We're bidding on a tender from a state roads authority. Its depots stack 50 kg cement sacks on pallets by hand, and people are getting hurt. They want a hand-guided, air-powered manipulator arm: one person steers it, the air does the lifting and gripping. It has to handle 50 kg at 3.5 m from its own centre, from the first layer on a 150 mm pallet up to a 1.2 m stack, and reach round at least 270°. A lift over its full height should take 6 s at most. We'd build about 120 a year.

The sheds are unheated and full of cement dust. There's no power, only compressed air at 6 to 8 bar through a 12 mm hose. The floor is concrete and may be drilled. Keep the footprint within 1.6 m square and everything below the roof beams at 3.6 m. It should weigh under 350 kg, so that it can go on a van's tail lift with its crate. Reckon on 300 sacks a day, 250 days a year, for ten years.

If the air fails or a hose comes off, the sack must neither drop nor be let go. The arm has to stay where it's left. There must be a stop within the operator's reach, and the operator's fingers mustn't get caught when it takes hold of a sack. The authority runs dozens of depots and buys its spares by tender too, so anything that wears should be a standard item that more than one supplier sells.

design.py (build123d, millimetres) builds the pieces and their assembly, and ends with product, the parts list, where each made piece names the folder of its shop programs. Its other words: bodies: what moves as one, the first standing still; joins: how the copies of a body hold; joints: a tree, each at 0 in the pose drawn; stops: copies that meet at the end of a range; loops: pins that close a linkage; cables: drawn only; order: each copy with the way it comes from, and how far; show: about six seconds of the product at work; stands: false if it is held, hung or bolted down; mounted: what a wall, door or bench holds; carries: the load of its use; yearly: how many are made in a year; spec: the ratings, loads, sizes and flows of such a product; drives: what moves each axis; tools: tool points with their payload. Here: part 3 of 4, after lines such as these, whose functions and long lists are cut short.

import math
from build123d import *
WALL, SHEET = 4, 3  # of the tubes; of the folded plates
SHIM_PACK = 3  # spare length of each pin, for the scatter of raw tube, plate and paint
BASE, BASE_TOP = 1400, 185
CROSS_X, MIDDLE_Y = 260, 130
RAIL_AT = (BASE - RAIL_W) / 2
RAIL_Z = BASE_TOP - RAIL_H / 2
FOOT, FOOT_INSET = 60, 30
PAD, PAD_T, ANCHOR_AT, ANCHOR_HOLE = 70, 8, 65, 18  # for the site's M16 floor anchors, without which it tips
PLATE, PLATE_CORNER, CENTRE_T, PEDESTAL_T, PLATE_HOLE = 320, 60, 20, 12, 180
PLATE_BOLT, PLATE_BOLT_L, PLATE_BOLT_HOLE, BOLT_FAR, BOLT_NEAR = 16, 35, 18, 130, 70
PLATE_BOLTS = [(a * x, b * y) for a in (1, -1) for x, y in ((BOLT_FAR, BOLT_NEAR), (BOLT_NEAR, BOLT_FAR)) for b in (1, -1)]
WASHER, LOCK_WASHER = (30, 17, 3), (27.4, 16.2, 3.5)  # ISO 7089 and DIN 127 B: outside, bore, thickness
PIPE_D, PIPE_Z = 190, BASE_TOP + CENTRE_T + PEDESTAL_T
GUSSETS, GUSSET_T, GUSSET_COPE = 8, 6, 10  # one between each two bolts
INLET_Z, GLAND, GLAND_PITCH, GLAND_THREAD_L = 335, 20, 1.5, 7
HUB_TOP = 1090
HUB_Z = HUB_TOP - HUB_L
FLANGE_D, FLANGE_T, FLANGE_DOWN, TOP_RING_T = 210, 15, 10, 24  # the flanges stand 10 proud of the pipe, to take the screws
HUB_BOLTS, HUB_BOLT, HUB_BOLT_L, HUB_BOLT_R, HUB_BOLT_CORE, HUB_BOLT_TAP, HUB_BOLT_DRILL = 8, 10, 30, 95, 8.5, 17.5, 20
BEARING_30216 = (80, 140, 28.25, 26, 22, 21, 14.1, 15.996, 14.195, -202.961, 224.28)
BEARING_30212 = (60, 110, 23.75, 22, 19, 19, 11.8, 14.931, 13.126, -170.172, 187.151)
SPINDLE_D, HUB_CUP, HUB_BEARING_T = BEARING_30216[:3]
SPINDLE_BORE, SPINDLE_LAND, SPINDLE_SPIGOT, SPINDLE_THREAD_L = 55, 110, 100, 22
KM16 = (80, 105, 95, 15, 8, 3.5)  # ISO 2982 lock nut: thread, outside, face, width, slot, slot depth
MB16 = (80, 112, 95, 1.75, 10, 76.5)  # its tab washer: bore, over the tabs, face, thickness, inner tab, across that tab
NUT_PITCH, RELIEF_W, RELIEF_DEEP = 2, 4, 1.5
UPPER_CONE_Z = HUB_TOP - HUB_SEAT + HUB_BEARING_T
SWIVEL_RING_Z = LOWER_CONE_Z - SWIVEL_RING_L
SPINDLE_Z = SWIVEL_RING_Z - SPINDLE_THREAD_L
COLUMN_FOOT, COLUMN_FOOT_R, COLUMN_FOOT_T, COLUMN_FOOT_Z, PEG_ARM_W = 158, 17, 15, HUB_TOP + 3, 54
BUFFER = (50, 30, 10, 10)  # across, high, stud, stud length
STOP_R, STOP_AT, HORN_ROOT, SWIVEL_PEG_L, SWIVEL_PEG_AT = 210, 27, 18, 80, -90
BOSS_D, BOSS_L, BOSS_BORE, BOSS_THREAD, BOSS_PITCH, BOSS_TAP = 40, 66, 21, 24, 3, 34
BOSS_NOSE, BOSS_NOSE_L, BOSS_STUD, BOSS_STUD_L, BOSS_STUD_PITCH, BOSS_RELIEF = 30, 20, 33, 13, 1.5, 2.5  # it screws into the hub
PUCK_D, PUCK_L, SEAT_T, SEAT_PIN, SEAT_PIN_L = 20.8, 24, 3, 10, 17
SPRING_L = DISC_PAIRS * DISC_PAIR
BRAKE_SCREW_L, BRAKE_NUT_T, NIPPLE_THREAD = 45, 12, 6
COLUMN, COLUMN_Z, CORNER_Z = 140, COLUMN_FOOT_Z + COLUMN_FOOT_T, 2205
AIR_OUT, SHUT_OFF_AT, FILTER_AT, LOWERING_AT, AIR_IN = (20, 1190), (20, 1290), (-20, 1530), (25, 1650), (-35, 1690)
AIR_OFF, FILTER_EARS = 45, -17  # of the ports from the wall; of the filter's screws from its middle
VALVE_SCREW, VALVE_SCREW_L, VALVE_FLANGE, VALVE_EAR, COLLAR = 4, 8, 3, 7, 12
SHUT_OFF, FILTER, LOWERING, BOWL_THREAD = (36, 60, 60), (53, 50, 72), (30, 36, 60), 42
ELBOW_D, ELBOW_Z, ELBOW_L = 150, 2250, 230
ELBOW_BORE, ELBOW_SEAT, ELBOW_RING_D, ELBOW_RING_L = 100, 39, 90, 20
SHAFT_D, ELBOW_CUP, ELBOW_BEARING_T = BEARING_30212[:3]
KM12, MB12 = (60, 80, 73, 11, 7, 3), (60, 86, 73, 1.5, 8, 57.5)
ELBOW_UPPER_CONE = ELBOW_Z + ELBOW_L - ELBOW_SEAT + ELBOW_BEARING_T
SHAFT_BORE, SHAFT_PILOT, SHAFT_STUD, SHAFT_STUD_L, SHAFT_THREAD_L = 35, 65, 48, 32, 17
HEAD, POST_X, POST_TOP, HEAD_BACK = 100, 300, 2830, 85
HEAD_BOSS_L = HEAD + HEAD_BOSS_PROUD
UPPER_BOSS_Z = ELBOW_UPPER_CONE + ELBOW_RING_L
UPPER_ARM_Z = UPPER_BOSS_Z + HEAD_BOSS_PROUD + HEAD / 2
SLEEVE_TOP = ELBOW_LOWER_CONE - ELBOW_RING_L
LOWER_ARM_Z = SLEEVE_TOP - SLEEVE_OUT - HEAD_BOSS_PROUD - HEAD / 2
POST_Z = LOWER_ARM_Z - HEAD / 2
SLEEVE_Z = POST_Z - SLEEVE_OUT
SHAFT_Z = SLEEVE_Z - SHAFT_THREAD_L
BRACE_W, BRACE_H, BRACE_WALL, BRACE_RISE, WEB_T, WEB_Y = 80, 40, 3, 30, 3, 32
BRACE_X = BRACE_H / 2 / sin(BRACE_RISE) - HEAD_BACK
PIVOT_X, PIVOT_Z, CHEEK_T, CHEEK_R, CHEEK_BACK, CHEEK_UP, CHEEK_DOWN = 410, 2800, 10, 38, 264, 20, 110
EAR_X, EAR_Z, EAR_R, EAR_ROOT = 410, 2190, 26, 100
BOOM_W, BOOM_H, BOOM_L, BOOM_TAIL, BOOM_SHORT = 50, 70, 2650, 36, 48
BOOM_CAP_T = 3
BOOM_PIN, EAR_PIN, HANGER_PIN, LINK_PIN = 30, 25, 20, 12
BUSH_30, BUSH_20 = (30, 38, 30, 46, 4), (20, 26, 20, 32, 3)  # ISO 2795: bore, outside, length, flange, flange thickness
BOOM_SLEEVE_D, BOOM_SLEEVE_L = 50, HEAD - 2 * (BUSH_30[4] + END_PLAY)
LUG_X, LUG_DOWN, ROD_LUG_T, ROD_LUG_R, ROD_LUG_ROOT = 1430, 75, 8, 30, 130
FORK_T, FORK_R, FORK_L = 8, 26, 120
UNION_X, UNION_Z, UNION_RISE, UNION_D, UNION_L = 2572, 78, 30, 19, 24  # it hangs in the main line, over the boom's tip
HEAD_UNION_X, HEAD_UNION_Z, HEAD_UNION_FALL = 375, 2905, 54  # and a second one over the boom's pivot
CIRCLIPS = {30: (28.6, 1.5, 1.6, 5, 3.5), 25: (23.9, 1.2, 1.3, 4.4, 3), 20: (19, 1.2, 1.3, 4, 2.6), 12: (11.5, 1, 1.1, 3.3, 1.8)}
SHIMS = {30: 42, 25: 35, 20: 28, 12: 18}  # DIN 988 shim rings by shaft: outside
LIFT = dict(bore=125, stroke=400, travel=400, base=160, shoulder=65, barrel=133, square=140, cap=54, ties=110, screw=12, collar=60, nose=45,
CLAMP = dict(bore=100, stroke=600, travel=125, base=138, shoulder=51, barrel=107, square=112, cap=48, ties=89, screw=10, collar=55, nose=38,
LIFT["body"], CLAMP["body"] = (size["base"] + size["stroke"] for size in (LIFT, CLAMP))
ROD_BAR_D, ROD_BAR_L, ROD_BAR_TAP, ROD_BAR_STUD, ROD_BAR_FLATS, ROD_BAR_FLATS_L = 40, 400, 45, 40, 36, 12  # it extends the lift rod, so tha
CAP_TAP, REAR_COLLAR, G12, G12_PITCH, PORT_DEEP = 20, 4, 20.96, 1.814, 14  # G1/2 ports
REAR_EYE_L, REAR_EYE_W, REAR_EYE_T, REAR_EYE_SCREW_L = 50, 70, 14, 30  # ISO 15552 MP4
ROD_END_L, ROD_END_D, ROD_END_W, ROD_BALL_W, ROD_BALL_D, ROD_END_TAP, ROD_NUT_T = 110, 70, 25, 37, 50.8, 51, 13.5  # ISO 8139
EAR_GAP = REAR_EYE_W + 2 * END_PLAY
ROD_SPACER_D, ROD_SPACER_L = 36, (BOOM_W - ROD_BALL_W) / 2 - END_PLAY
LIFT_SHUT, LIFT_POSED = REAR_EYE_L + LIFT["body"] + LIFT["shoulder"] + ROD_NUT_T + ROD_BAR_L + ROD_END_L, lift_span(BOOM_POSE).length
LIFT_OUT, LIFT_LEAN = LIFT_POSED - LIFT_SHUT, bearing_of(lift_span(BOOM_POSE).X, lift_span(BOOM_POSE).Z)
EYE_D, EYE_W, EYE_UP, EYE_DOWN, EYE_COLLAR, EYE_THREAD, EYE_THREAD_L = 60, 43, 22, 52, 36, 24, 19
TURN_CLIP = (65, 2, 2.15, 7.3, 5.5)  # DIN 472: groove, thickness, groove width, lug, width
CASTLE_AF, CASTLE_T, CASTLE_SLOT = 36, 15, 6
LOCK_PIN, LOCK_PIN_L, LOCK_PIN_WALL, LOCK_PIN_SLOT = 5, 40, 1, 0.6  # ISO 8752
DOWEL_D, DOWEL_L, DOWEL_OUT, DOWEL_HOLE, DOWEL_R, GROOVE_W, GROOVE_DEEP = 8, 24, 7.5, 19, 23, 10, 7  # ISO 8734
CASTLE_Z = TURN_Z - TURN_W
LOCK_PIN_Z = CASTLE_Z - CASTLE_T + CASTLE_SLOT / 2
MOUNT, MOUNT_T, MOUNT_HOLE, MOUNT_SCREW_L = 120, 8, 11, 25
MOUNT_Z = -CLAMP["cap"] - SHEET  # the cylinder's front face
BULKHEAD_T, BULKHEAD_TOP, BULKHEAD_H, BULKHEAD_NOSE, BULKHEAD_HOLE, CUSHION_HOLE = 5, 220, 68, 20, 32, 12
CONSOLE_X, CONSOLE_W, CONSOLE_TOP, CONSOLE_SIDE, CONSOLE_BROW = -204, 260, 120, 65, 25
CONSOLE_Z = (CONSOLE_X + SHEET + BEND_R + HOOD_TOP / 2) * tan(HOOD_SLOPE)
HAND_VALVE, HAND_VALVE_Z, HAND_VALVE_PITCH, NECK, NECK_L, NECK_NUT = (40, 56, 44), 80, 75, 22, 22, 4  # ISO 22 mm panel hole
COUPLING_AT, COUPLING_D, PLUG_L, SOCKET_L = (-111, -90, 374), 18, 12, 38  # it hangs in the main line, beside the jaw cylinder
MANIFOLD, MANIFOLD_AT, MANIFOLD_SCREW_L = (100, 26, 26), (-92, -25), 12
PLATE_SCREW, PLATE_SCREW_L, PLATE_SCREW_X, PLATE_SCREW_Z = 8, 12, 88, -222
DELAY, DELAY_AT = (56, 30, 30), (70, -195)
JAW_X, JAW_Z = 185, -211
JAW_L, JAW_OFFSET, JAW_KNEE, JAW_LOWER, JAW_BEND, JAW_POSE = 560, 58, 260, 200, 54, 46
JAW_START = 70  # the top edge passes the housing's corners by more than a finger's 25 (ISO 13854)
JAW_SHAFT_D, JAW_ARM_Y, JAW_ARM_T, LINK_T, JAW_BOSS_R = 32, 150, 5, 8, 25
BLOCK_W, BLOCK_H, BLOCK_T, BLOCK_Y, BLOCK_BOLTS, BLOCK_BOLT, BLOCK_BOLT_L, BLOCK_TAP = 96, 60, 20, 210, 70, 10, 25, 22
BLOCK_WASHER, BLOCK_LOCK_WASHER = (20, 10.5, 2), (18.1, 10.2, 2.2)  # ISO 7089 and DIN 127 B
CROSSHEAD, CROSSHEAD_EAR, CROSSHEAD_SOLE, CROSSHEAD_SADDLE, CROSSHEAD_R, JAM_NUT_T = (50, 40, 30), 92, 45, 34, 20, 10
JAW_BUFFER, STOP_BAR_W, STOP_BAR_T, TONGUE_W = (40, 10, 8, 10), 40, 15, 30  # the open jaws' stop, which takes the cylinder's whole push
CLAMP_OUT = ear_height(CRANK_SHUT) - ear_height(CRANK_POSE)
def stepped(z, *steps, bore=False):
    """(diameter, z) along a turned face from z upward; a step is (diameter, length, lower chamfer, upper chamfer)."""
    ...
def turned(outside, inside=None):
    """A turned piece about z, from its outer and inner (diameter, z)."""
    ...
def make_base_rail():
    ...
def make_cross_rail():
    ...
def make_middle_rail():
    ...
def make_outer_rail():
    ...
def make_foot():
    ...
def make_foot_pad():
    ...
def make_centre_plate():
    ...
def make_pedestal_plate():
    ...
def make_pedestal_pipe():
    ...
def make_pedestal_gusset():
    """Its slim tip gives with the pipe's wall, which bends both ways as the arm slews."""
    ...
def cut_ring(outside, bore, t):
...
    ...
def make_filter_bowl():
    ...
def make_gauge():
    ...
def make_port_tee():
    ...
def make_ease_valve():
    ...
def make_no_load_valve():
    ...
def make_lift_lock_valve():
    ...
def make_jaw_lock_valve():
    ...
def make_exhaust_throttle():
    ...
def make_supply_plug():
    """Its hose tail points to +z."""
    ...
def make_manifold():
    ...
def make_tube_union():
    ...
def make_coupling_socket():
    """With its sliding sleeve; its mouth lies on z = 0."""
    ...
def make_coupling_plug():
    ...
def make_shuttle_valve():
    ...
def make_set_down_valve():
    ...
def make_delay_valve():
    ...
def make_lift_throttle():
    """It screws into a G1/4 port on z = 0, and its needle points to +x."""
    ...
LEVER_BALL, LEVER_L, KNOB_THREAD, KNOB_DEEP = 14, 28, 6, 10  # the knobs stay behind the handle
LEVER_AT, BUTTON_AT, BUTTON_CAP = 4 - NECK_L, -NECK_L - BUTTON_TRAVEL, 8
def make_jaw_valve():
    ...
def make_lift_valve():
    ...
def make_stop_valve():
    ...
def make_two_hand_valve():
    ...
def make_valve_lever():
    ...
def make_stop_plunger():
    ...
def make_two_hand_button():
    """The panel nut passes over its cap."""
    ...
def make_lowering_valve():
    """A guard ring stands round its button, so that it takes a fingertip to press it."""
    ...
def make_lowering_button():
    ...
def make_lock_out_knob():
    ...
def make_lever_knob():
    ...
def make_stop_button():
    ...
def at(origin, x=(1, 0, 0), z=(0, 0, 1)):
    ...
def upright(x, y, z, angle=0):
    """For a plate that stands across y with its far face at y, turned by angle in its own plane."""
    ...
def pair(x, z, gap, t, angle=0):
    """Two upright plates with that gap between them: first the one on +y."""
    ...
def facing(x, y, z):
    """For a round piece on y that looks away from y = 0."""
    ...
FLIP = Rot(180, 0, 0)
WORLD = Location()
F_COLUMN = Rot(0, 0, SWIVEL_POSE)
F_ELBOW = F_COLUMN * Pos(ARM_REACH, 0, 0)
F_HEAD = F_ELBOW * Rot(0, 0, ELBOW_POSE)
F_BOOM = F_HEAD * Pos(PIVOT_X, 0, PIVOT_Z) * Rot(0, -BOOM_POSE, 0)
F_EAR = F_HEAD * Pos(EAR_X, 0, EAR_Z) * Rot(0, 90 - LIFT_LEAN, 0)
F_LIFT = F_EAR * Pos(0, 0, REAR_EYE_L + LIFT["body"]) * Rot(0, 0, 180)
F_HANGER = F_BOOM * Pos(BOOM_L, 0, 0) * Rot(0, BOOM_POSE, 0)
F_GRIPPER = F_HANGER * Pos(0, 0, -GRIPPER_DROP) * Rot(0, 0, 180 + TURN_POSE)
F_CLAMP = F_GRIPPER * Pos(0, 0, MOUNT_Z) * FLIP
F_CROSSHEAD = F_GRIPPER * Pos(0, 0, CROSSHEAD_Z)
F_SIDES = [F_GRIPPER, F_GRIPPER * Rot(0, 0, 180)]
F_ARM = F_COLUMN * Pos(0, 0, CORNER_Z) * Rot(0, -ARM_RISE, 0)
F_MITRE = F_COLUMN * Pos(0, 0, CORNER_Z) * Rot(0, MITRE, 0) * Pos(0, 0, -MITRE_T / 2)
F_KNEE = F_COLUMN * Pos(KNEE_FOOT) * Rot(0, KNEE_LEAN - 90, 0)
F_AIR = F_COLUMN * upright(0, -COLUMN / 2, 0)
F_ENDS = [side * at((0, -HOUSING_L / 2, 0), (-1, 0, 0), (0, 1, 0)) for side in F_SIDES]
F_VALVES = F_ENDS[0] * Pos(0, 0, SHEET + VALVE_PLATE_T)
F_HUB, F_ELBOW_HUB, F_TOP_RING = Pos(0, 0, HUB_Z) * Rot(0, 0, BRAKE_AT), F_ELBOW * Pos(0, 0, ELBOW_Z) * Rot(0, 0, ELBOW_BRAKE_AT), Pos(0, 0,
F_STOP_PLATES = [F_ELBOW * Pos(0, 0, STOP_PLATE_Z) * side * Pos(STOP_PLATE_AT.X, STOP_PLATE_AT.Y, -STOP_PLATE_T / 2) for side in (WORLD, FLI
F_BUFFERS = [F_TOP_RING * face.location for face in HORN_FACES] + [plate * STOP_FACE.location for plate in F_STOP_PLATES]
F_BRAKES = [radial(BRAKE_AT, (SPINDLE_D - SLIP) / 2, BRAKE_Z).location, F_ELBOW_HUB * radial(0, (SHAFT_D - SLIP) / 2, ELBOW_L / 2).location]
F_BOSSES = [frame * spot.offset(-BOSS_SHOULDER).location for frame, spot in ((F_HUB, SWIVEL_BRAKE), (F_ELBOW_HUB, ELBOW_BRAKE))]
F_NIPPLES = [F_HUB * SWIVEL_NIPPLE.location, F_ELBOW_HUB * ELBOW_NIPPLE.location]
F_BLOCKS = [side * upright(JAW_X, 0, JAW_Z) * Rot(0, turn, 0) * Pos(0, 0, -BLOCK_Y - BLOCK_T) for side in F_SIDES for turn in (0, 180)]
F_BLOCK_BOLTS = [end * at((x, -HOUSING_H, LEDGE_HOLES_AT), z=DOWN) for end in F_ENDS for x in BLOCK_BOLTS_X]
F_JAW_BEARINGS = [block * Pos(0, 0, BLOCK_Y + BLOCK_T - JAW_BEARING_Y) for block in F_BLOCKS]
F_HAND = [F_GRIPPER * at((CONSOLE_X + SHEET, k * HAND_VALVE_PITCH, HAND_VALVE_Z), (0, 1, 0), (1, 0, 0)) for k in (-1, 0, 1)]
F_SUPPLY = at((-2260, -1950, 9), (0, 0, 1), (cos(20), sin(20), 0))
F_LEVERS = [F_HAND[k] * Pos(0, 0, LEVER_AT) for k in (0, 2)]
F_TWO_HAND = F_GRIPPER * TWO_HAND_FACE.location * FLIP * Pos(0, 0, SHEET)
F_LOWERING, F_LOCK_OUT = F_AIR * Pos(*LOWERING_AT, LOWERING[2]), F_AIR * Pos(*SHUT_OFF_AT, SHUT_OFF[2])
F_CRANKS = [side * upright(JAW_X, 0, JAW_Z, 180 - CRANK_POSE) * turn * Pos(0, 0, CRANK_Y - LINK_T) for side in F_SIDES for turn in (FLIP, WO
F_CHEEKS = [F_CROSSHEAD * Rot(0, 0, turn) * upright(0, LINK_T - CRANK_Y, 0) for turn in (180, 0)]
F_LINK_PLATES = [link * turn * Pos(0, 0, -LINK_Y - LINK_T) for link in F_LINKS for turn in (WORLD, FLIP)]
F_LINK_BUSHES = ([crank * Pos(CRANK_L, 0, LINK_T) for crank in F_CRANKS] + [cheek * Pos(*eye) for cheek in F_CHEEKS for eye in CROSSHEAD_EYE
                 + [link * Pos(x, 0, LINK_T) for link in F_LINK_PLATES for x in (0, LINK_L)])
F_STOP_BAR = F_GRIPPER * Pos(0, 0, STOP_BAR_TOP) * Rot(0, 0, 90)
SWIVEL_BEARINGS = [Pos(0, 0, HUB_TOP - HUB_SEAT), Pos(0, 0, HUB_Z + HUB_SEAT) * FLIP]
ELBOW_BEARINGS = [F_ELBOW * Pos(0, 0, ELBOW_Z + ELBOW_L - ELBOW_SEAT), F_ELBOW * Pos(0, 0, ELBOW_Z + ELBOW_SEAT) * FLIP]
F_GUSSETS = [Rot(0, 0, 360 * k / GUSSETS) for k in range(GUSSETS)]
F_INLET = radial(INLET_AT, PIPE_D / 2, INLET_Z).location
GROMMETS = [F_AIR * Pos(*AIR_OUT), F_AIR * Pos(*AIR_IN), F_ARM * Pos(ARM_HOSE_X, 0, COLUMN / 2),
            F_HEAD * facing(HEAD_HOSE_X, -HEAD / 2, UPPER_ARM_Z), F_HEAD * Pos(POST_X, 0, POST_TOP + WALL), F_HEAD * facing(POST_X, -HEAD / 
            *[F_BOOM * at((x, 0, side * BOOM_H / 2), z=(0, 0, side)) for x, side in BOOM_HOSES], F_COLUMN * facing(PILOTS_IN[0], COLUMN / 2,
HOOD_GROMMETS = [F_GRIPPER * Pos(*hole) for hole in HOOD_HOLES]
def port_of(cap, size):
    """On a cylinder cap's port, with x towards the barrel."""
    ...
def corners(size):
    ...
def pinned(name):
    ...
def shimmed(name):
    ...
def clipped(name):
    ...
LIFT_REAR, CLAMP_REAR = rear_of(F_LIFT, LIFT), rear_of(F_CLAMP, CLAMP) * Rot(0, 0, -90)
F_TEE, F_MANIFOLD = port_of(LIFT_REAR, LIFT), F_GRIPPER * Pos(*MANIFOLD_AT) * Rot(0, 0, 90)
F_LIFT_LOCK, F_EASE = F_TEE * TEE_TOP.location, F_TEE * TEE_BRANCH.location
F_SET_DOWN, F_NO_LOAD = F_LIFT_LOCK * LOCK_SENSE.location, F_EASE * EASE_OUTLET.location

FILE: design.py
# Each valve: its body, its place and its ports
VALVES = {"shut-off": ("column", F_AIR * Pos(*SHUT_OFF_AT), SHUT_OFF_PORTS), "filter": ("column", F_AIR * Pos(*FILTER_AT), FILTER_PORTS),
          "lowering": ("column", F_AIR * Pos(*LOWERING_AT), LOWERING_PORTS), "lift lock": ("lift barrel", F_LIFT_LOCK, LIFT_LOCK_PORTS),
          "shuttle": ("lift barrel", F_SET_DOWN * SET_DOWN_INLET.location, SHUTTLE_PORTS), "set-down": ("lift barrel", F_SET_DOWN, SET_DOWN_PORTS),
          "ease": ("lift barrel", F_EASE, EASE_PORTS), "exhaust": ("lift barrel", port_of(F_LIFT, LIFT), EXHAUST_PORTS),
          "manifold": ("gripper", F_MANIFOLD, MANIFOLD_PORTS), "throttle": ("gripper", F_MANIFOLD * MANIFOLD_OUTLET.location, THROTTLE_PORTS),
          "jaws": ("gripper", F_HAND[0], JAW_VALVE_PORTS), "stop": ("gripper", F_HAND[1], STOP_VALVE_PORTS), "lever": ("gripper", F_HAND[2], LIFT_VALVE_PORTS),
          "two-hand": ("gripper", F_TWO_HAND, TWO_HAND_PORTS), "delay": ("gripper", F_VALVES * Pos(*DELAY_AT), DELAY_PORTS),
          "head union": ("head", F_HEAD * Pos(HEAD_UNION_X, 0, HEAD_UNION_Z) * Rot(0, 90 + HEAD_UNION_FALL, 0), UNION_PORTS),
          "union": ("boom", F_BOOM * Pos(UNION_X, 0, UNION_Z) * Rot(0, 90 - UNION_RISE, 0), UNION_PORTS), "coupling": ("gripper", F_GRIPPER * Pos(*COUPLING_AT), SOCKET_PORTS | PLUG_PORTS),
          "front lock": ("gripper", port_of(F_CLAMP, CLAMP) * Rot(0, 0, 90), JAW_LOCK_PORTS), "rear lock": ("gripper", port_of(CLAMP_REAR, CLAMP), JAW_LOCK_PORTS)}


def copies(shape, places, frame=WORLD):
    return [frame * place * shape for place in places]


if __name__ == "__main__":
    FEET = [(Pos(a * RAIL_AT, b * (RAIL_AT - FOOT_INSET)), Rot(0, 0, 90 * k)) for k, (a, b) in enumerate(((1, 1), (-1, 1), (-1, -1), (1, -1)))]
    STANDING = at((0, 0, 0), (0, 0, 1), (-1, 0, 0))
    assembly = Compound(children=[
        *copies(make_base_rail(), [Rot(0, 0, 90 * k) * Pos(0, -RAIL_AT, RAIL_Z) for k in range(4)]),  # Base rail
        *copies(make_cross_rail(), [Pos(a * CROSS_X, 0, RAIL_Z) * Rot(0, 0, 90) for a in (1, -1)]),  # Cross rail
        *copies(make_middle_rail(), [Pos(0, b * MIDDLE_Y, RAIL_Z) for b in (1, -1)]),  # Middle rail
        *copies(make_outer_rail(), [Pos(a * (RAIL_AT + CROSS_X) / 2, b * MIDDLE_Y, RAIL_Z) for a in (1, -1) for b in (1, -1)]),  # Outer rail
        *copies(make_foot(), [place * Pos(0, 0, PAD_T) * STANDING for place, _ in FEET]),  # Foot
        *copies(make_foot_pad(), [place * turn for place, turn in FEET]),  # Foot pad
        Pos(0, 0, BASE_TOP) * make_centre_plate(),  # Centre plate-1
        Pos(0, 0, BASE_TOP + CENTRE_T) * make_pedestal_plate(),  # Pedestal plate-1
        *copies(cut_ring(*WASHER), [Pos(x, y, PIPE_Z) for x, y in PLATE_BOLTS]),  # Pedestal washer
        *copies(make_lock_washer(*LOCK_WASHER), [Pos(x, y, PIPE_Z + WASHER[2]) for x, y in PLATE_BOLTS]),  # Pedestal lock washer
        *copies(make_hex_bolt(PLATE_BOLT, PLATE_BOLT_L), [Pos(x, y, PIPE_Z + WASHER[2] + LOCK_WASHER[2]) for x, y in PLATE_BOLTS]),  # Pedestal bolt
        Pos(0, 0, PIPE_Z) * make_pedestal_pipe(),  # Pedestal pipe-1
        *copies(make_pedestal_gusset(), [turn * upright(PIPE_D / 2, GUSSET_T / 2, PIPE_Z) for turn in F_GUSSETS]),  # Pedestal gusset
        F_TOP_RING * make_top_ring(),  # Top ring-1
        F_HUB * make_swivel_hub(),  # Swivel hub-1
        *copies(make_socket_screw(HUB_BOLT, HUB_BOLT_L, 16, 8), [Pos(x, y, HUB_TOP - FLANGE_DOWN) for x, y in hub_bolts(STOP_AT)]),  # Hub screw
        *copies(make_buffer(*BUFFER), F_BUFFERS),  # Buffer
        *copies(make_cup(*BEARING_30216), SWIVEL_BEARINGS),  # Swivel bearing cup
        *copies(make_cone(*BEARING_30216), SWIVEL_BEARINGS),  # Swivel bearing cone
        *copies(make_lip_seal(SPINDLE_LAND, HUB_CUP), [Pos(0, 0, HUB_TOP - 1) * FLIP, Pos(0, 0, HUB_Z + 1)]),  # Swivel seal
        *copies(make_brake_boss(), F_BOSSES),  # Brake boss
        *copies(make_drag_puck(), F_BRAKES),  # Drag puck
        *copies(make_spring_seat(), [brake * Pos(0, 0, PUCK_L) for brake in F_BRAKES]),  # Spring seat
        *copies(make_drag_spring(), [brake * Pos(0, 0, PUCK_L + SEAT_T) for brake in F_BRAKES]),  # Drag spring
        *copies(make_socket_screw(BOSS_THREAD, BRAKE_SCREW_L, 0, 12), [brake * Pos(0, 0, PUCK_L + SEAT_T + SPRING_L + BRAKE_SCREW_L) for brake in F_BRAKES]),  # Brake screw
        *copies(make_nut(BOSS_THREAD, 36, BRAKE_NUT_T), [boss * Pos(0, 0, BOSS_L) for boss in F_BOSSES]),  # Brake nut
        *copies(make_grease_nipple(), F_NIPPLES),  # Grease nipple
        F_INLET * make_inlet_gland(),  # Inlet gland-1
        *copies(make_grommet(WALL), GROMMETS),  # Grommet
        F_SUPPLY * make_supply_plug(),  # Supply plug-1

        F_COLUMN * Pos(0, 0, SPINDLE_Z) * make_spindle(),  # Spindle-1
        F_COLUMN * Pos(0, 0, UPPER_CONE_Z) * make_shoulder_ring(),  # Shoulder ring-1
        F_COLUMN * Pos(0, 0, SWIVEL_RING_Z) * make_swivel_seal_ring(),  # Swivel seal ring-1
        F_COLUMN * Pos(0, 0, SWIVEL_RING_Z - MB16[3]) * make_tab_washer(MB16, KM16),  # Swivel tab washer-1
        F_COLUMN * Pos(0, 0, SWIVEL_RING_Z - MB16[3] - KM16[3]) * make_slotted_nut(*KM16),  # Swivel nut-1
        F_COLUMN * Pos(0, 0, COLUMN_FOOT_Z) * Rot(0, 0, SWIVEL_PEG_AT) * make_column_foot(),  # Column foot-1
        F_COLUMN * Rot(0, 0, SWIVEL_PEG_AT) * Pos(STOP_R, 0, COLUMN_Z - SWIVEL_PEG_L) * make_swivel_peg(),  # Swivel peg-1
        F_COLUMN * Pos(0, 0, COLUMN_Z) * STANDING * make_column(),  # Column-1
        F_MITRE * make_mitre_plate(),  # Mitre plate-1
        F_ARM * make_short_arm(),  # Short arm-1
        *copies(make_knee_side(), pair(0, 0, COLUMN, SHEET), F_KNEE),  # Knee side
        F_KNEE * make_knee_strip(),  # Knee strip-1
        F_ELBOW_HUB * make_elbow_hub(),  # Elbow hub-1
        *copies(make_stop_plate(), F_STOP_PLATES),  # Stop plate
        *copies(make_cup(*BEARING_30212), ELBOW_BEARINGS),  # Elbow bearing cup
        *copies(make_cone(*BEARING_30212), ELBOW_BEARINGS),  # Elbow bearing cone
        *copies(make_lip_seal(ELBOW_RING_D, ELBOW_CUP), [Pos(0, 0, ELBOW_Z + ELBOW_L - 1) * FLIP, Pos(0, 0, ELBOW_Z + 1)], F_ELBOW),  # Elbow seal
        VALVES["shut-off"][1] * make_shut_off_valve(),  # Lock-out valve-1
        F_LOCK_OUT * make_lock_out_knob(),  # Lock-out knob-1
        VALVES["filter"][1] * make_filter_regulator(),  # Filter regulator-1
        VALVES["filter"][1] * at((0, -FILTER[1] / 2, AIR_OFF), z=DOWN) * make_filter_bowl(),  # Filter bowl-1

        VALVES["filter"][1] * Pos(0, 0, FILTER[2]) * make_gauge(),  # Gauge-1
        VALVES["lowering"][1] * make_lowering_valve(),  # Lowering valve-1
        F_LOWERING * make_lowering_button(),  # Lowering button-1
        *copies(make_socket_screw(VALVE_SCREW, VALVE_SCREW_L, 7, 3), [
            *[F_AIR * Pos(x, y, VALVE_FLANGE) for x, y in AIR_SET_SCREWS], *[F_VALVES * Pos(x, y, VALVE_FLANGE) for x, y in DELAY_SCREWS]]),  # Valve screw

        F_HEAD * Pos(0, 0, SHAFT_Z) * make_elbow_shaft(),  # Elbow shaft-1
        *copies(make_elbow_seal_ring(), [Pos(0, 0, ELBOW_UPPER_CONE), Pos(0, 0, SLEEVE_TOP)], F_HEAD),  # Elbow seal ring
        F_HEAD * Pos(0, 0, SLEEVE_Z) * make_elbow_sleeve(),  # Elbow sleeve-1
        F_HEAD * Pos(0, 0, SLEEVE_Z - MB12[3]) * make_tab_washer(MB12, KM12),  # Elbow tab washer-1
        F_HEAD * Pos(0, 0, SLEEVE_Z - MB12[3] - KM12[3]) * make_slotted_nut(*KM12),  # Elbow nut-1
        F_HEAD * Pos(0, 0, UPPER_BOSS_Z) * make_upper_boss(),  # Upper boss-1
        F_HEAD * Pos(0, 0, POST_Z) * make_lower_boss(),  # Lower boss-1
        F_HEAD * Pos(0, 0, UPPER_ARM_Z) * make_upper_arm(),  # Upper arm-1
        F_HEAD * Pos(0, 0, LOWER_ARM_Z) * make_lower_arm(),  # Lower arm-1
        F_HEAD * Pos(POST_X, 0, POST_Z) * STANDING * make_post(),  # Post-1
        *copies(make_head_cap(), [*[Pos(-HEAD_BACK, 0, z) * STANDING for z in (UPPER_ARM_Z, LOWER_ARM_Z)], Pos(POST_X, 0, POST_Z - WALL)], F_HEAD),  # Head cap
        F_HEAD * Pos(POST_X, 0, POST_TOP) * make_top_cap(),  # Top cap-1
        F_HEAD * Pos(BRACE_X, 0, UPPER_ARM_Z + HEAD / 2) * Rot(0, -BRACE_RISE, 0) * make_brace(),  # Brace-1
        *copies(make_head_gusset(), pair(0, UPPER_ARM_Z + HEAD / 2, 2 * WEB_Y, WEB_T), F_HEAD),  # Head gusset
        *copies(make_pivot_cheek(), pair(PIVOT_X, PIVOT_Z, HEAD, CHEEK_T), F_HEAD),  # Pivot cheek
        *copies(make_cylinder_ear(), pair(EAR_X, EAR_Z, EAR_GAP, CHEEK_T), F_HEAD),  # Cylinder ear
        *copies(make_boom_pin(), pinned("Boom pin")),  # Boom pin
        *copies(make_cylinder_pin(), pinned("Cylinder pin")),  # Cylinder pin
        *copies(make_shim_pack(BOOM_PIN), shimmed("Boom pin") + shimmed("Rod pin")),  # Boom shim pack
        *copies(make_shim_pack(EAR_PIN), shimmed("Cylinder pin")),  # Cylinder shim pack
        *copies(make_circlip(BOOM_PIN), clipped("Boom pin") + clipped("Rod pin")),  # Boom circlip
        *copies(make_circlip(EAR_PIN), clipped("Cylinder pin")),  # Cylinder circlip

        F_BOOM * make_boom(),  # Boom-1
        F_BOOM * upright(0, BOOM_SLEEVE_L / 2, 0) * make_boom_sleeve(),  # Boom sleeve-1
        *copies(make_bush(*BUSH_30), [facing(0, side * BOOM_SLEEVE_L / 2, 0) for side in (1, -1)], F_BOOM),  # Boom bush
        *copies(make_boom_cap(), [Pos(x, 0, 0) * STANDING for x in (-BOOM_TAIL, BOOM_L - BOOM_SHORT + BOOM_CAP_T)], F_BOOM),  # Boom cap
        *copies(make_rod_lug(), pair(LUG_X, -LUG_DOWN, BOOM_W, ROD_LUG_T), F_BOOM),  # Rod lug
        *copies(make_fork_cheek(), pair(BOOM_L, 0, BOOM_W, FORK_T), F_BOOM),  # Fork cheek
        *copies(make_rod_pin(), pinned("Rod pin")),  # Rod pin
        *copies(make_rod_spacer(), pair(LUG_X, -LUG_DOWN, ROD_BALL_W, ROD_SPACER_L), F_BOOM),  # Rod spacer
        *copies(make_hanger_pin(), pinned("Hanger pin")),  # Hanger pin
        *copies(make_shim_pack(HANGER_PIN), shimmed("Hanger pin")),  # Hanger shim pack
        *copies(make_circlip(HANGER_PIN), clipped("Hanger pin")),  # Hanger circlip
        *copies(make_tube_union(), [VALVES[name][1] for name in ("union", "head union")]),  # Tube union

        F_EAR * make_rear_eye(),  # Rear eye-1
        *copies(make_socket_screw(LIFT["screw"], REAR_EYE_SCREW_L, 18, 10), corners(LIFT), LIFT_REAR * Pos(0, 0, REAR_EYE_T)),  # Rear eye screw
        LIFT_REAR * make_rear_cap(LIFT),  # Lift rear cap-1
        F_LIFT * make_front_cap(LIFT),  # Lift front cap-1
        F_LIFT * Pos(0, 0, LIFT["cap"] - LIFT["body"]) * make_barrel(LIFT),  # Lift barrel-1
        *copies(make_tie_rod(LIFT), corners(LIFT), F_LIFT * Pos(0, 0, LIFT["cap"] - LIFT["body"])),  # Lift tie rod
        F_LIFT * Pos(0, 0, LIFT_OUT) * make_piston_rod(LIFT),  # Lift piston rod-1
        F_LIFT * Pos(0, 0, LIFT_OUT + LIFT["shoulder"]) * make_nut(LIFT["thread"], 41, ROD_NUT_T),  # Lift rod nut-1
        F_LIFT * Pos(0, 0, LIFT_OUT + LIFT["shoulder"] + ROD_NUT_T) * make_rod_extension(),  # Rod extension-1
        F_EAR * Pos(0, 0, LIFT_POSED) * make_rod_end(),  # Rod end-1
        F_BOOM * upright(LUG_X, 0, -LUG_DOWN) * make_rod_end_ball(),  # Rod end ball-1
        F_TEE * make_port_tee(),  # Port tee-1
        F_EASE * make_ease_valve(),  # Ease valve-1
        F_NO_LOAD * make_no_load_valve(),  # No-load valve-1
        F_LIFT_LOCK * make_lift_lock_valve(),  # Lift lock valve-1
        VALVES["shuttle"][1] * make_shuttle_valve(),  # Shuttle valve-1
        F_SET_DOWN * make_set_down_valve(),  # Set-down valve-1
        VALVES["exhaust"][1] * make_exhaust_throttle(),  # Exhaust throttle-1

        F_HANGER * make_eye_bolt(),  # Eye bolt-1
        *copies(make_bush(*BUSH_20), [facing(0, side * EYE_W / 2, 0) for side in (1, -1)], F_HANGER),  # Bush
        F_HANGER * Pos(DOWEL_R, 0, -EYE_DOWN - DOWEL_OUT) * turned(stepped(0, (DOWEL_D, DOWEL_L, 0.6, 0.6))),  # Stop dowel-1
        F_HANGER * Pos(0, 0, CASTLE_Z) * make_turn_outer_ring(),  # Turn bearing outer ring-1
        F_HANGER * Pos(0, 0, CASTLE_Z) * make_turn_inner_ring(),  # Turn bearing inner ring-1
        F_HANGER * Pos(0, 0, CASTLE_Z - TURN_CLIP[2]) * make_bore_circlip(),  # Cup circlip-1
        F_HANGER * Pos(0, 0, CASTLE_Z - CASTLE_T) * make_castle_nut(),  # Castle nut-1
        F_HANGER * at((LOCK_PIN_L / 2, 0, LOCK_PIN_Z), (0, 0, 1), (1, 0, 0)) * make_lock_pin(),  # Lock pin-1
        F_GRIPPER * Pos(0, 0, MOUNT_Z + CLAMP["body"] + MOUNT_T) * make_swivel_cup(),  # Swivel cup-1
        F_GRIPPER * Pos(0, 0, MOUNT_Z + CLAMP["body"]) * make_cup_plate(),  # Cup plate-1
        F_GRIPPER * Pos(0, 0, MOUNT_Z - MOUNT_T) * make_cylinder_plate(),  # Cylinder plate-1
        *copies(make_socket_screw(CLAMP["screw"], MOUNT_SCREW_L, 16, 8), [cap * Pos(0, 0, MOUNT_T) * corner for cap in (CLAMP_REAR, F_CLAMP) for corner in corners(CLAMP)]),  # Cylinder screw
        CLAMP_REAR * make_rear_cap(CLAMP),  # Jaw rear cap-1
        F_CLAMP * make_front_cap(CLAMP),  # Jaw front cap-1
        F_CLAMP * Pos(0, 0, CLAMP["cap"] - CLAMP["body"]) * make_barrel(CLAMP),  # Jaw barrel-1
        *copies(make_tie_rod(CLAMP), corners(CLAMP), F_CLAMP * Pos(0, 0, CLAMP["cap"] - CLAMP["body"])),  # Jaw tie rod
        F_CLAMP * Pos(0, 0, CLAMP_OUT) * make_piston_rod(CLAMP),  # Jaw piston rod-1
        F_CLAMP * Pos(0, 0, CLAMP_OUT + CLAMP["shoulder"]) * make_nut(CLAMP["thread"], 30, JAM_NUT_T),  # Jaw rod nut-1
        *copies(make_jaw_lock_valve(), [VALVES[name][1] for name in ("front lock", "rear lock")]),  # Jaw lock valve

        F_GRIPPER * make_hood(),  # Hood-1
        *copies(make_grommet(SHEET), HOOD_GROMMETS),  # Hood grommet
        *copies(make_end_plate(), F_ENDS),  # End plate
        *copies(make_bulkhead(), pair(0, -SHEET, MOUNT, BULKHEAD_T), F_GRIPPER),  # Bulkhead
        F_STOP_BAR * make_stop_bar(),  # Stop bar-1
        F_STOP_BAR * make_buffer(*JAW_BUFFER),  # Jaw buffer-1
        F_GRIPPER * make_handle(),  # Handle-1
        *copies(make_handle_plug(), [at(HANDLE_LINE[k], (0, 0, 1), (1, 0, 0)) for k in (0, -1)], F_GRIPPER),  # Handle plug
        F_GRIPPER * at((CONSOLE_X, 0, CONSOLE_Z), (0, 0, 1), (1, 0, 0)) * make_console(),  # Console-1
        F_ENDS[0] * Pos(0, 0, SHEET) * make_valve_plate(),  # Valve plate-1
        *copies(make_hex_bolt(PLATE_SCREW, PLATE_SCREW_L), [Pos(x, y) * FLIP for x, y in PLATE_SCREWS], F_ENDS[0]),  # Plate bolt
        VALVES["delay"][1] * make_delay_valve(),  # Delay valve-1
        VALVES["coupling"][1] * make_coupling_socket(),  # Coupling socket-1
        VALVES["coupling"][1] * make_coupling_plug(),  # Coupling plug-1
        VALVES["throttle"][1] * make_lift_throttle(),  # Lift throttle-1
        F_MANIFOLD * make_manifold(),  # Manifold-1
        *copies(make_socket_screw(VALVE_SCREW, MANIFOLD_SCREW_L, 7, 3), [Pos(x, y, VALVE_FLANGE) for x, y in MANIFOLD_SCREWS], F_GRIPPER),  # Manifold screw
        *copies(make_lock_nut(), [Pos(x, y, -SHEET) * FLIP for x, y in MANIFOLD_SCREWS], F_GRIPPER),  # Manifold nut
        F_HAND[0] * make_jaw_valve(),  # Jaw valve-1
        F_HAND[1] * make_stop_valve(),  # Stop valve-1
        F_HAND[2] * make_lift_valve(),  # Lift valve-1
        F_LEVERS[0] * make_valve_lever(),  # Jaw lever-1
        F_LEVERS[1] * make_valve_lever(),  # Lift lever-1
        *copies(make_lever_knob(), [lever * Pos(0, 0, KNOB_DEEP - LEVER_L) for lever in F_LEVERS]),  # Lever knob
        F_HAND[1] * make_stop_plunger(),  # Stop plunger-1
        F_HAND[1] * Pos(0, 0, BUTTON_AT) * make_stop_button(),  # Stop button-1
        F_TWO_HAND * make_two_hand_valve(),  # Two-hand valve-1
        F_TWO_HAND * make_two_hand_button(),  # Two-hand button-1
        *copies(make_nut(NECK, 27, NECK_NUT), [hand * Pos(0, 0, -SHEET - NECK_NUT) for hand in (*F_HAND, F_TWO_HAND)]),  # Panel nut

        *copies(make_bearing_block(), F_BLOCKS),  # Bearing block
        *copies(make_jaw_bearing_ring(), F_JAW_BEARINGS),  # Jaw bearing ring
        *copies(make_jaw_bearing_ball(), F_JAW_BEARINGS),  # Jaw bearing ball
        *copies(cut_ring(*BLOCK_WASHER), F_BLOCK_BOLTS),  # Block washer
        *copies(make_lock_washer(*BLOCK_LOCK_WASHER), [bolt * Pos(0, 0, BLOCK_WASHER[2]) for bolt in F_BLOCK_BOLTS]),  # Block lock washer
        *copies(make_hex_bolt(BLOCK_BOLT, BLOCK_BOLT_L), [bolt * Pos(0, 0, BLOCK_WASHER[2] + BLOCK_LOCK_WASHER[2]) for bolt in F_BLOCK_BOLTS]),  # Block bolt
        *copies(make_jaw_shaft(), [side * upright(JAW_X, 0, JAW_Z) for side in F_SIDES]),  # Jaw shaft
        *copies(make_jaw_plate(), [side * Pos(JAW_X, 0, JAW_Z) * Rot(0, JAW_POSE, 0) * Pos(JAW_START, 0, JAW_OFFSET) * FLIP for side in F_SIDES]),  # Jaw plate
        *copies(make_jaw_arm(), [side * place for side in F_SIDES for place in pair(JAW_X, JAW_Z, 2 * JAW_ARM_Y, JAW_ARM_T, -JAW_POSE)]),  # Jaw arm
        *copies(make_crank(), F_CRANKS),  # Crank
        *copies(make_link(), F_LINK_PLATES),  # Link
        *copies(make_link_bush(), F_LINK_BUSHES),  # Link bush
        *copies(make_link_pin(), pinned("Link pin")),  # Link pin
        *copies(make_shim_pack(LINK_PIN), shimmed("Link pin")),  # Link shim pack
        *copies(make_circlip(LINK_PIN), clipped("Link pin")),  # Link circlip
        F_CROSSHEAD * make_crosshead_block(),  # Crosshead block-1
        *copies(make_crosshead_cheek(), F_CHEEKS),  # Crosshead cheek
    ])


# ======== The product ========
BLUE, BLACK = "#1f3a6e paint", "black paint"
S235, S355, C45, CRMO, ALUMINIUM = "mild steel S235", "structural steel S355", "steel C45", "alloy steel 42CrMo4", "aluminium 6061-T6"
BAR = 6
LIFT_FORCE = round(BAR / 10 * math.pi / 4 * LIFT["bore"] ** 2)
CLAMP_FORCE = round(BAR / 10 * math.pi / 4 * (CLAMP["bore"] ** 2 - CLAMP["rod"] ** 2))
X, Y, Z, BACK_X, BACK_Y, BACK_Z = (1, 0, 0), (0, 1, 0), (0, 0, 1), (-1, 0, 0), (0, -1, 0), (0, 0, -1)


def point(frame, *place):
    return [round(v, 6) for v in (frame * Pos(*place)).position]


def way(frame, direction):
    return [round(v, 9) for v in (frame * Pos(*direction)).position - frame.position]


def names(**counts):
    """Copies of pieces: Post=1 is the first, Bush=(3, 6) the third to the sixth."""
    spans = {name.replace("_", " "): n if isinstance(n, tuple) else (1, n) for name, n in counts.items()}
    return [f"{name}-{k}" for name, (first, last) in spans.items() for k in range(first, last + 1)]


def made(material, finish, *pieces):
    return {name: {"folder": name.lower().replace(" ", "_"), "material": material, "finish": finish} for name in pieces}


def bought(name, material, finish, grams, *threads, **more):
    return {"bought": name, "material": material, "finish": finish, "grams": grams, **({"threads": list(threads)} if threads else {}), **more}


def thread(male, d, pitch, start, end):
    start, end = (p if isinstance(p, tuple) else (0, 0, p) for p in (start, end))
    return {"male": male, "d": d, "pitch": pitch, "from": start, "to": end}


def cylinder_pieces(prefix, size, cap, barrel, tie, rod):
    name = f"ISO 15552 tie-rod air cylinder {size['bore']} x {size['stroke']}, cushioned, 10 bar"
    side, middle = size["square"] / 2, -size["cap"] / 2
    pitch, between = size["screw"] / 8 + 0.25, size["body"] - 2 * size["cap"]
    holes = [thread(False, size["screw"], pitch, tuple(c.position), tuple(c.position - (0, 0, size["cap"]))) for c in corners(size)]
    studs = [thread(True, size["screw"], pitch, z, z + CAP_TAP) for z in (-CAP_TAP, between)]
    holes.append(thread(False, G12, G12_PITCH, (0, side, middle), (0, side - PORT_DEEP, middle)))
    return {f"{prefix} rear cap": bought(name, "aluminium A380", "#16181c paint", cap, *holes), f"{prefix} front cap": bought(name, "aluminium A380", "#16181c paint", round(1.2 * cap), *holes),
            f"{prefix} barrel": bought(name, "aluminium 6063-T6", "aluminium", barrel), f"{prefix} tie rod": bought(name, C45, "zinc steel", tie, *studs),
            f"{prefix} piston rod": bought(name, C45, "chrome", rod, thread(True, size["thread"], size["pitch"], size["shoulder"], size["shoulder"] + size["thread_l"]))}


def valve(name, grams, *threads):
    return bought(name, "aluminium A380", "#8d9094 paint", grams, *threads)


def bearing(name, grams):
    return bought(name, "bearing steel 100Cr6", "ground steel", grams)


def steel(name, grams, *threads, **more):
    return bought(name, "steel", "zinc steel", grams, *threads, **more)


def rubber(name, grams, *threads, **more):
    return bought(name, "rubber NBR", "black rubber", grams, *threads, **more)


def tapping(d, pitch, face):
    return thread(False, d, pitch, tuple(face.origin), tuple(face.offset(-STUD_DEEP).origin))


def circlip(d, grams):
    return bought("shaft circlip DIN 471 {} x {}, groove {} x {}".format(d, CIRCLIPS[d][1], CIRCLIPS[d][0], CIRCLIPS[d][2]), "spring steel", "blackened steel", grams, flexible=True)


def shim_pack(d, grams):
    return bought(f"pack of shim rings DIN 988 {d} x {SHIMS[d]}, {SHIM_PACK} thick in all", "steel", "oiled steel", grams)


PORT_THREAD, NECK_THREAD = thread(True, G12, G12_PITCH, 0, -10), thread(True, NECK, 1, 0, -NECK_L)
LEVER_THREAD, KNOB_HOLE = thread(True, KNOB_THREAD, 1, KNOB_DEEP - LEVER_L, -LEVER_L), thread(False, KNOB_THREAD, 1, 0, -KNOB_DEEP)
TAPER_80, TAPER_60 = "taper roller bearing 30216, 80 x 140 x 28.25", "taper roller bearing 30212, 60 x 110 x 23.75"
DOUBLE_ROW, SPHERICAL = "double-row angular contact ball bearing 3206-2RS, 30 x 62 x 23.8", "spherical plain bearing GE20 UK-2RS, PTFE-lined and sealed, 20 x 35 x 16"
G18_STUD, G38_STUD = thread(True, G18, G18_PITCH, 0, -STUD_L), thread(True, G38, G14_PITCH, 0, -STUD_L)
ROD_END, FILTER_SET = "rod end ISO 8139, M27 x 2, bore 30", "filter-regulator G1/2 with back-flow, 0.5 to 8.5 bar, 5 micron"
JAW_VALVE = "5/3 spring-centred lever valve G1/4, both outlets vented in the middle, 22 mm panel mount, 10 bar"
LIFT_VALVE = "5/3 spring-centred lever valve G3/8, both outlets vented in the middle, 22 mm panel mount, 10 bar"
STOP_VALVE = "3/2 latching mushroom stop valve G3/8, 22 mm panel mount, 10 bar"
LOWERING_VALVE = "3/2 push-button valve G1/8 with guard ring, spring return, 10 bar"
LOCK_OUT_VALVE = "3/2 latching push-to-exhaust lock-out valve G1/2 with silencer, 10 bar"
QUICK_COUPLING = "straight-through quick coupling, nominal bore 7.2, push-in ends for 10 mm tube, 10 bar"
TWO_HAND_VALVE = "3/2 push-button valve G1/4, spring return, 22 mm panel mount, 10 bar"
PIECES = {
    **made(S235, BLACK, "Base rail", "Cross rail", "Middle rail", "Outer rail", "Foot", "Foot pad", "Centre plate"),
    **made(S235, BLUE, "Pedestal plate", "Pedestal gusset", "Top ring", "Column foot", "Swivel peg", "Mitre plate", "Stop plate",
           "Upper arm", "Lower arm", "Head cap", "Top cap", "Head gusset", "Pivot cheek", "Cylinder ear", "Boom cap", "Rod lug",
           "Fork cheek", "Cup plate", "Cylinder plate", "Hood", "Bulkhead", "Stop bar", "Handle", "Console", "Jaw plate", "Jaw arm", "Crank", "Crosshead block", "Crosshead cheek"),
    **made(S355, BLUE, "Pedestal pipe", "End plate", "Column", "Short arm", "Knee side", "Knee strip", "Post", "Brace", "Boom", "Swivel hub", "Elbow hub", "Upper boss", "Lower boss", "Boom sleeve", "Swivel cup", "Jaw shaft"),
    **made(S355, "ground steel", "Spindle"), **made(CRMO, "ground steel", "Elbow shaft"),
    **made(C45, "zinc steel", "Shoulder ring", "Swivel seal ring", "Elbow seal ring", "Elbow sleeve", "Boom pin", "Cylinder pin", "Rod pin", "Hanger pin", "Link pin", "Rod spacer", "Rod extension", "Eye bolt", "Spring seat"),
    **made(S235, "zinc steel", "Link", "Brake boss"), **made(ALUMINIUM, "aluminium", "Valve plate"), **made(ALUMINIUM, BLUE, "Bearing block"),
    **made("phenolic laminate", "brown plastic", "Drag puck"),
    "Drag spring": bought("stack of eighteen DIN 2093 A 20 x 10.2 x 1.1 disc springs, nine nested pairs, set to 3040 N", "spring steel", "blackened steel", 36),
    "Pedestal lock washer": bought("spring lock washer M16, DIN 127 B, 16.2 x 27.4 x 3.5", "spring steel", "zinc steel", 10),
    "Block lock washer": bought("spring lock washer M10, DIN 127 B, 10.2 x 18.1 x 2.2", "spring steel", "zinc steel", 2.7),
    "Manifold screw": {"bought": "ISO4762 M4x12"}, "Manifold nut": {"bought": "ISO10511 M4"},
    "Pedestal bolt": {"bought": "ISO4017 M16x35"}, "Pedestal washer": {"bought": "ISO7089 M16"}, "Brake screw": {"bought": "ISO4026 M24x45"}, "Brake nut": {"bought": "ISO4035 M24"},
    "Valve screw": {"bought": "ISO4762 M4x8"}, "Rear eye screw": {"bought": "ISO4762 M12x30"}, "Cylinder screw": {"bought": "ISO4762 M10x25"}, "Plate bolt": {"bought": "ISO4017 M8x12"},
    "Hub screw": {"bought": "ISO4762 M10x30"}, "Block bolt": {"bought": "ISO4017 M10x25"}, "Block washer": {"bought": "ISO7089 M10"}, "Jaw rod nut": {"bought": "ISO4035 M20x1.5"},
    "Stop dowel": bought("hardened dowel pin 8 m6 x 24, steel, ISO 8734", "hardened steel, 60 HRC", "ground steel", 9.5),
    "Lift rod nut": steel("thin nut ISO 8675 M27 x 2", 90, thread(False, LIFT["thread"], LIFT["pitch"], 0, ROD_NUT_T)),
    "Panel nut": steel("panel nut M22 x 1", 8, thread(False, NECK, 1, 0, NECK_NUT)),
    "Swivel nut": steel("slotted lock nut KM16, M80 x 2", 400, thread(False, KM16[0], NUT_PITCH, 0, KM16[3])), "Swivel tab washer": steel("tab washer MB16", 46),
    "Elbow nut": steel("slotted lock nut KM12, M60 x 2", 160, thread(False, KM12[0], NUT_PITCH, 0, KM12[3])), "Elbow tab washer": steel("tab washer MB12", 25),
    "Castle nut": steel("thin castle nut DIN 937 M24 x 2", 65, thread(False, EYE_THREAD, NUT_PITCH, 0, CASTLE_T)), "Lock pin": bought("slotted spring pin ISO 8752 5 x 40, heavy duty, 17.54 kN", "spring steel", "oiled spring steel", 3.7),
    "Boom circlip": circlip(BOOM_PIN, 3.3), "Cylinder circlip": circlip(EAR_PIN, 1.9), "Hanger circlip": circlip(HANGER_PIN, 1.3), "Link circlip": circlip(LINK_PIN, 0.5),
    "Boom shim pack": shim_pack(BOOM_PIN, 16), "Cylinder shim pack": shim_pack(EAR_PIN, 11), "Hanger shim pack": shim_pack(HANGER_PIN, 7), "Link shim pack": shim_pack(LINK_PIN, 3.3),
    "Swivel bearing cup": bearing(TAPER_80, 528), "Swivel bearing cone": bearing(TAPER_80, 1072), "Elbow bearing cup": bearing(TAPER_60, 290), "Elbow bearing cone": bearing(TAPER_60, 590),
    "Turn bearing outer ring": bearing(DOUBLE_ROW, 205), "Turn bearing inner ring": bearing(DOUBLE_ROW, 85), "Jaw bearing ring": bearing(SPHERICAL, 33), "Jaw bearing ball": bearing(SPHERICAL, 32),
    "Cup circlip": bought("bore circlip DIN 472 62 x 2, groove 65 x 2.15", "spring steel", "blackened steel", 11, flexible=True),
    "Boom bush": bought("flanged sintered bush 30 x 38 x 30, flange 46 x 4", "sintered bronze", "bronze", 98.5),
    "Bush": bought("flanged sintered bush 20 x 26 x 20, flange 32 x 3", "sintered bronze", "bronze", 34),
    "Link bush": bought("flanged composite bush 12 x 14 x 9, flange 20", "mild steel strip with sintered bronze and PTFE lining", "tin-plated steel", 4),
    "Swivel seal": rubber("rotary shaft seal 110 x 140 x 12, type A, nbr", 130), "Elbow seal": rubber("rotary shaft seal 90 x 110 x 12, type A, nbr", 83),
    **{name: rubber(f"rubber grommet for a 30 mm hole, 30 x 24, {wall} mm panel", 4, flexible=True) for name, wall in (("Grommet", WALL), ("Hood grommet", SHEET))},
    "Inlet gland": bought("brass cable gland M20 x 1.5, cable 7 to 13 mm, IP68", "brass", "nickel-plated", 47, thread(True, GLAND, GLAND_PITCH, 0, -GLAND_THREAD_L)),
    "Buffer": bought("cellular stop buffer 50 x 30 on a steel plate, one M10 stud, 43 J in 20 mm", "cellular polyurethane", "black plastic", 75, thread(True, BUFFER[2], 1.5, 0, -BUFFER[3])),
    "Jaw buffer": bought("stop buffer 40 x 10 on a steel plate, one M8 stud, 90 Shore A", "polyurethane", "black plastic", 35, thread(True, JAW_BUFFER[2], 1.25, 0, -JAW_BUFFER[3])),
    "Handle plug": rubber("push-in end plug for 22 x 1.5 tube", 6),
    "Tube union": bought("straight push-in union for 10 mm tube, 10 bar", "PA6", "black plastic", 14),
    "Coupling socket": bought(QUICK_COUPLING, "brass", "nickel-plated", 75), "Coupling plug": bought(QUICK_COUPLING, "brass", "nickel-plated", 40),
    "Supply plug": steel("quick-coupling plug, nominal bore 7.2, for 12 mm tube", 40),
    "Grease nipple": steel("straight cone-head grease nipple, M6 x 1", 3.1, thread(True, NIPPLE_THREAD, 1, 0, -5.5)),
    **cylinder_pieces("Lift", LIFT, 2000, 1980, 435, 4500), **cylinder_pieces("Jaw", CLAMP, 1150, 1950, 390, 3300),
    "Rear eye": bought("rear eye ISO 15552 MP4, 125 bore", "aluminium A380", "#16181c paint", 1200),
    "Rod end": steel(ROD_END, 850, thread(False, LIFT["thread"], LIFT["pitch"], -ROD_END_L, ROD_END_TAP - ROD_END_L)), "Rod end ball": bearing(ROD_END, 278),
    "Lock-out valve": valve(LOCK_OUT_VALVE, 275), "Lock-out knob": bought(LOCK_OUT_VALVE, "PA6", "red plastic", 20),
    "Filter regulator": valve(FILTER_SET, 480, thread(False, G18, G18_PITCH, FILTER[2], FILTER[2] - 10), thread(False, BOWL_THREAD, 1.5, (0, -FILTER[1] / 2, AIR_OFF), (0, 10 - FILTER[1] / 2, AIR_OFF))),
    "Filter bowl": bought(FILTER_SET, "PC", "clear", 45, thread(True, BOWL_THREAD, 1.5, 0, -8)),
    "Gauge": bought("pressure gauge 40, 0 to 10 bar, G1/8 back entry", "brass", "black plastic", 60, G18_STUD),
    "Lowering valve": valve(LOWERING_VALVE, 130), "Lowering button": bought(LOWERING_VALVE, "PA6", "black plastic", 6),
    "Exhaust throttle": valve("pilot-operated check valve G1/2 with exhaust throttle, silencer and breather filter, 10 bar", 110, PORT_THREAD),
    "Port tee": valve("banjo tee G1/2 male and female, G3/8 branch, 10 bar", 90, PORT_THREAD, tapping(G12, G12_PITCH, TEE_TOP), tapping(G38, G14_PITCH, TEE_BRANCH)),
    "Ease valve": valve("2/2 air-piloted valve G3/8, normally shut, 10 bar", 90, G38_STUD, tapping(G38, G14_PITCH, EASE_OUTLET)),
    "No-load valve": valve("pressure relief valve G3/8 with silencer, adjustable 1 to 6 bar", 70, G38_STUD),
    "Lift lock valve": valve("pilot-operated check valve G1/2 with outflow throttle, test port and manual bleed, 10 bar", 190, PORT_THREAD, tapping(G18, G18_PITCH, LOCK_SENSE)),
    "Jaw lock valve": valve("pilot-operated check valve G1/2 with flow control and manual bleed, 10 bar", 130, PORT_THREAD),
    "Manifold": valve("four-way air manifold, 10 bar", 170, tapping(G14, G14_PITCH, MANIFOLD_OUTLET)),
    "Lift throttle": valve("one-way needle throttle G1/4 with lock nut, 10 bar", 45, thread(True, G14, G14_PITCH, 0, -STUD_L)),
    "Shuttle valve": valve("screw-in shuttle valve G1/8, 10 bar", 35, G18_STUD), "Delay valve": valve("3/2 time-delay valve G1/8, normally shut, adjustable 0.1 to 1 s, 10 bar", 140),
    "Set-down valve": valve("3/2 pressure sequence valve G1/8, normally shut, adjustable 1 to 6 bar, 10 bar", 95, G18_STUD, tapping(G18, G18_PITCH, SET_DOWN_INLET)),
    "Two-hand valve": valve(TWO_HAND_VALVE, 220, NECK_THREAD), "Two-hand button": bought(TWO_HAND_VALVE, "PA6", "black plastic", 7),
    "Jaw valve": valve(JAW_VALVE, 240, NECK_THREAD), "Lift valve": valve(LIFT_VALVE, 240, NECK_THREAD), "Stop valve": valve(STOP_VALVE, 220, NECK_THREAD),

    "Jaw lever": steel(JAW_VALVE, 18, LEVER_THREAD), "Lift lever": steel(LIFT_VALVE, 18, LEVER_THREAD), "Stop plunger": steel(STOP_VALVE, 25, thread(True, KNOB_THREAD, 1, BUTTON_AT, BUTTON_AT - KNOB_DEEP)),
    "Lever knob": bought("taper knob 20 x 32, M6", "PA6", "black plastic", 8, KNOB_HOLE), "Stop button": bought("mushroom cap 40, M6", "PA6", "red plastic", 14, KNOB_HOLE),
}
PIECES["Elbow shaft"]["threads"] = [thread(True, SHAFT_STUD, NUT_PITCH, SHAFT_SHOULDER + RELIEF_W, SHAFT_SHOULDER + SHAFT_STUD_L), thread(True, SHAFT_D, NUT_PITCH, 0, SHAFT_THREAD_L)]
PIECES["Brake boss"]["threads"] = [thread(False, BOSS_THREAD, BOSS_PITCH, BOSS_L, BOSS_L - BOSS_TAP), thread(True, BOSS_STUD, BOSS_STUD_PITCH, BOSS_NOSE_L, BOSS_SHOULDER - BOSS_RELIEF)]
PIECES["Swivel hub"]["threads"], PIECES["Elbow hub"]["threads"] = ([tapping(BOSS_STUD, BOSS_STUD_PITCH, spot)] for spot in (SWIVEL_BRAKE, ELBOW_BRAKE))
PIECES["Crosshead block"]["threads"] = [thread(False, CLAMP["thread"], CLAMP["pitch"], CROSSHEAD[2] / 2, -CROSSHEAD[2] / 2)]
PIECES["Upper boss"]["threads"] = [thread(False, SHAFT_STUD, NUT_PITCH, SHAFT_PILOT, HEAD_BOSS_L)]
PIECES["Rod extension"]["threads"] = [thread(False, LIFT["thread"], LIFT["pitch"], 0, ROD_BAR_TAP), thread(True, LIFT["thread"], LIFT["pitch"], ROD_BAR_L, ROD_BAR_L + ROD_BAR_STUD)]


def jaw_side(k):
    """The copies of one jaw: its shaft, plate, arms and cranks."""
    return names(Jaw_shaft=(k, k), Jaw_plate=(k, k), Jaw_arm=(2 * k - 1, 2 * k), Crank=(2 * k - 1, 2 * k))


def link_side(k):
    both = (2 * k - 1, 2 * k)
    return names(Link=both, Link_bush=(4 * k + 5, 4 * k + 8), Link_pin=both, Link_shim_pack=both, Link_circlip=both)


def brake(k):
    return names(Brake_boss=(k, k), Drag_puck=(k, k), Spring_seat=(k, k), Drag_spring=(k, k), Brake_screw=(k, k), Brake_nut=(k, k), Grease_nipple=(k, k))


def cylinder_case(prefix):
    return [f"{prefix} {part}-1" for part in ("rear cap", "front cap", "barrel")] + [f"{prefix} tie rod-{k}" for k in (1, 2, 3, 4)]


# Rollers and balls go with their inner rings, and each pin with its fork or links, though all are free to turn
BODIES = {
    "base": brake(1),
    "column": brake(2) + ["Lock-out valve-1", "Grommet-11"] + names(
        Swivel_bearing_cone=2, Spindle=1, Shoulder_ring=1, Swivel_seal_ring=1, Swivel_tab_washer=1, Swivel_nut=1, Column_foot=1, Swivel_peg=1, Column=1, Mitre_plate=1, Short_arm=1, Knee_side=2, Knee_strip=1, Elbow_hub=1,
        Stop_plate=2, Buffer=(3, 4), Elbow_bearing_cup=2, Elbow_seal=2, Filter_regulator=1, Filter_bowl=1, Gauge=1, Lowering_valve=1, Valve_screw=6, Grommet=3),
    "head": names(Elbow_bearing_cone=2, Elbow_shaft=1, Elbow_seal_ring=2, Elbow_sleeve=1, Elbow_tab_washer=1, Elbow_nut=1, Upper_boss=1, Lower_boss=1, Upper_arm=1, Lower_arm=1, Post=1,
                  Head_cap=3, Top_cap=1, Brace=1, Head_gusset=2, Pivot_cheek=2, Cylinder_ear=2, Boom_pin=1, Cylinder_pin=1, Boom_circlip=1, Cylinder_circlip=1, Grommet=(4, 6),
                  Boom_shim_pack=1, Cylinder_shim_pack=1, Tube_union=(2, 2)),
    "boom": names(Boom=1, Boom_sleeve=1, Boom_bush=2, Boom_cap=2, Rod_lug=2, Fork_cheek=2, Rod_pin=1, Rod_spacer=2, Rod_end_ball=1, Hanger_pin=1, Boom_circlip=(2, 2), Hanger_circlip=1, Grommet=(7, 10),
                  Boom_shim_pack=(2, 2), Hanger_shim_pack=1, Tube_union=1),
    "lift barrel": cylinder_case("Lift") + ["Set-down valve-1", "No-load valve-1"] + names(Rear_eye=1, Rear_eye_screw=4, Port_tee=1, Ease_valve=1, Lift_lock_valve=1, Shuttle_valve=1, Exhaust_throttle=1),
    "lift rod": names(Lift_piston_rod=1, Lift_rod_nut=1, Rod_extension=1, Rod_end=1),
    "hanger": names(Eye_bolt=1, Bush=2, Stop_dowel=1, Turn_bearing_inner_ring=1, Castle_nut=1, Lock_pin=1),
    "gripper": cylinder_case("Jaw") + ["Two-hand valve-1"] + names(
        Turn_bearing_outer_ring=1, Cup_circlip=1, Swivel_cup=1, Cup_plate=1, Cylinder_plate=1, Cylinder_screw=8, Jaw_lock_valve=2, Hood=1, End_plate=2, Bulkhead=2, Handle=1, Handle_plug=2,
        Console=1, Valve_plate=1, Plate_bolt=2, Delay_valve=1, Lift_throttle=1, Manifold=1, Jaw_valve=1, Stop_valve=1, Lift_valve=1, Panel_nut=4,
        Coupling_socket=1, Coupling_plug=1, Stop_bar=1, Jaw_buffer=1,
        Bearing_block=4, Jaw_bearing_ring=4, Block_washer=8, Block_lock_washer=8, Block_bolt=8, Valve_screw=(7, 8), Manifold_screw=2, Manifold_nut=2, Hood_grommet=3),
    "crosshead": names(Jaw_piston_rod=1, Jaw_rod_nut=1, Crosshead_block=1, Crosshead_cheek=2, Link_bush=(5, 8)),
    "rear jaw": jaw_side(1) + names(Jaw_bearing_ball=2, Link_bush=2), "front jaw": jaw_side(2) + names(Jaw_bearing_ball=(3, 4), Link_bush=(3, 4)),
    "rear links": link_side(1), "front links": link_side(2),
    "jaw lever": ["Jaw lever-1", "Lever knob-1"], "lift lever": ["Lift lever-1", "Lever knob-2"], "stop button": ["Stop plunger-1", "Stop button-1"],
    "lowering button": ["Lowering button-1"], "lock-out knob": ["Lock-out knob-1"], "two-hand button": ["Two-hand button-1"],
}


def joined(kind, piece, *others):
    return [[piece, other, kind] for other in others]


def welded(piece, *others):
    """MIG fillets."""
    return joined("weld", piece, *others)
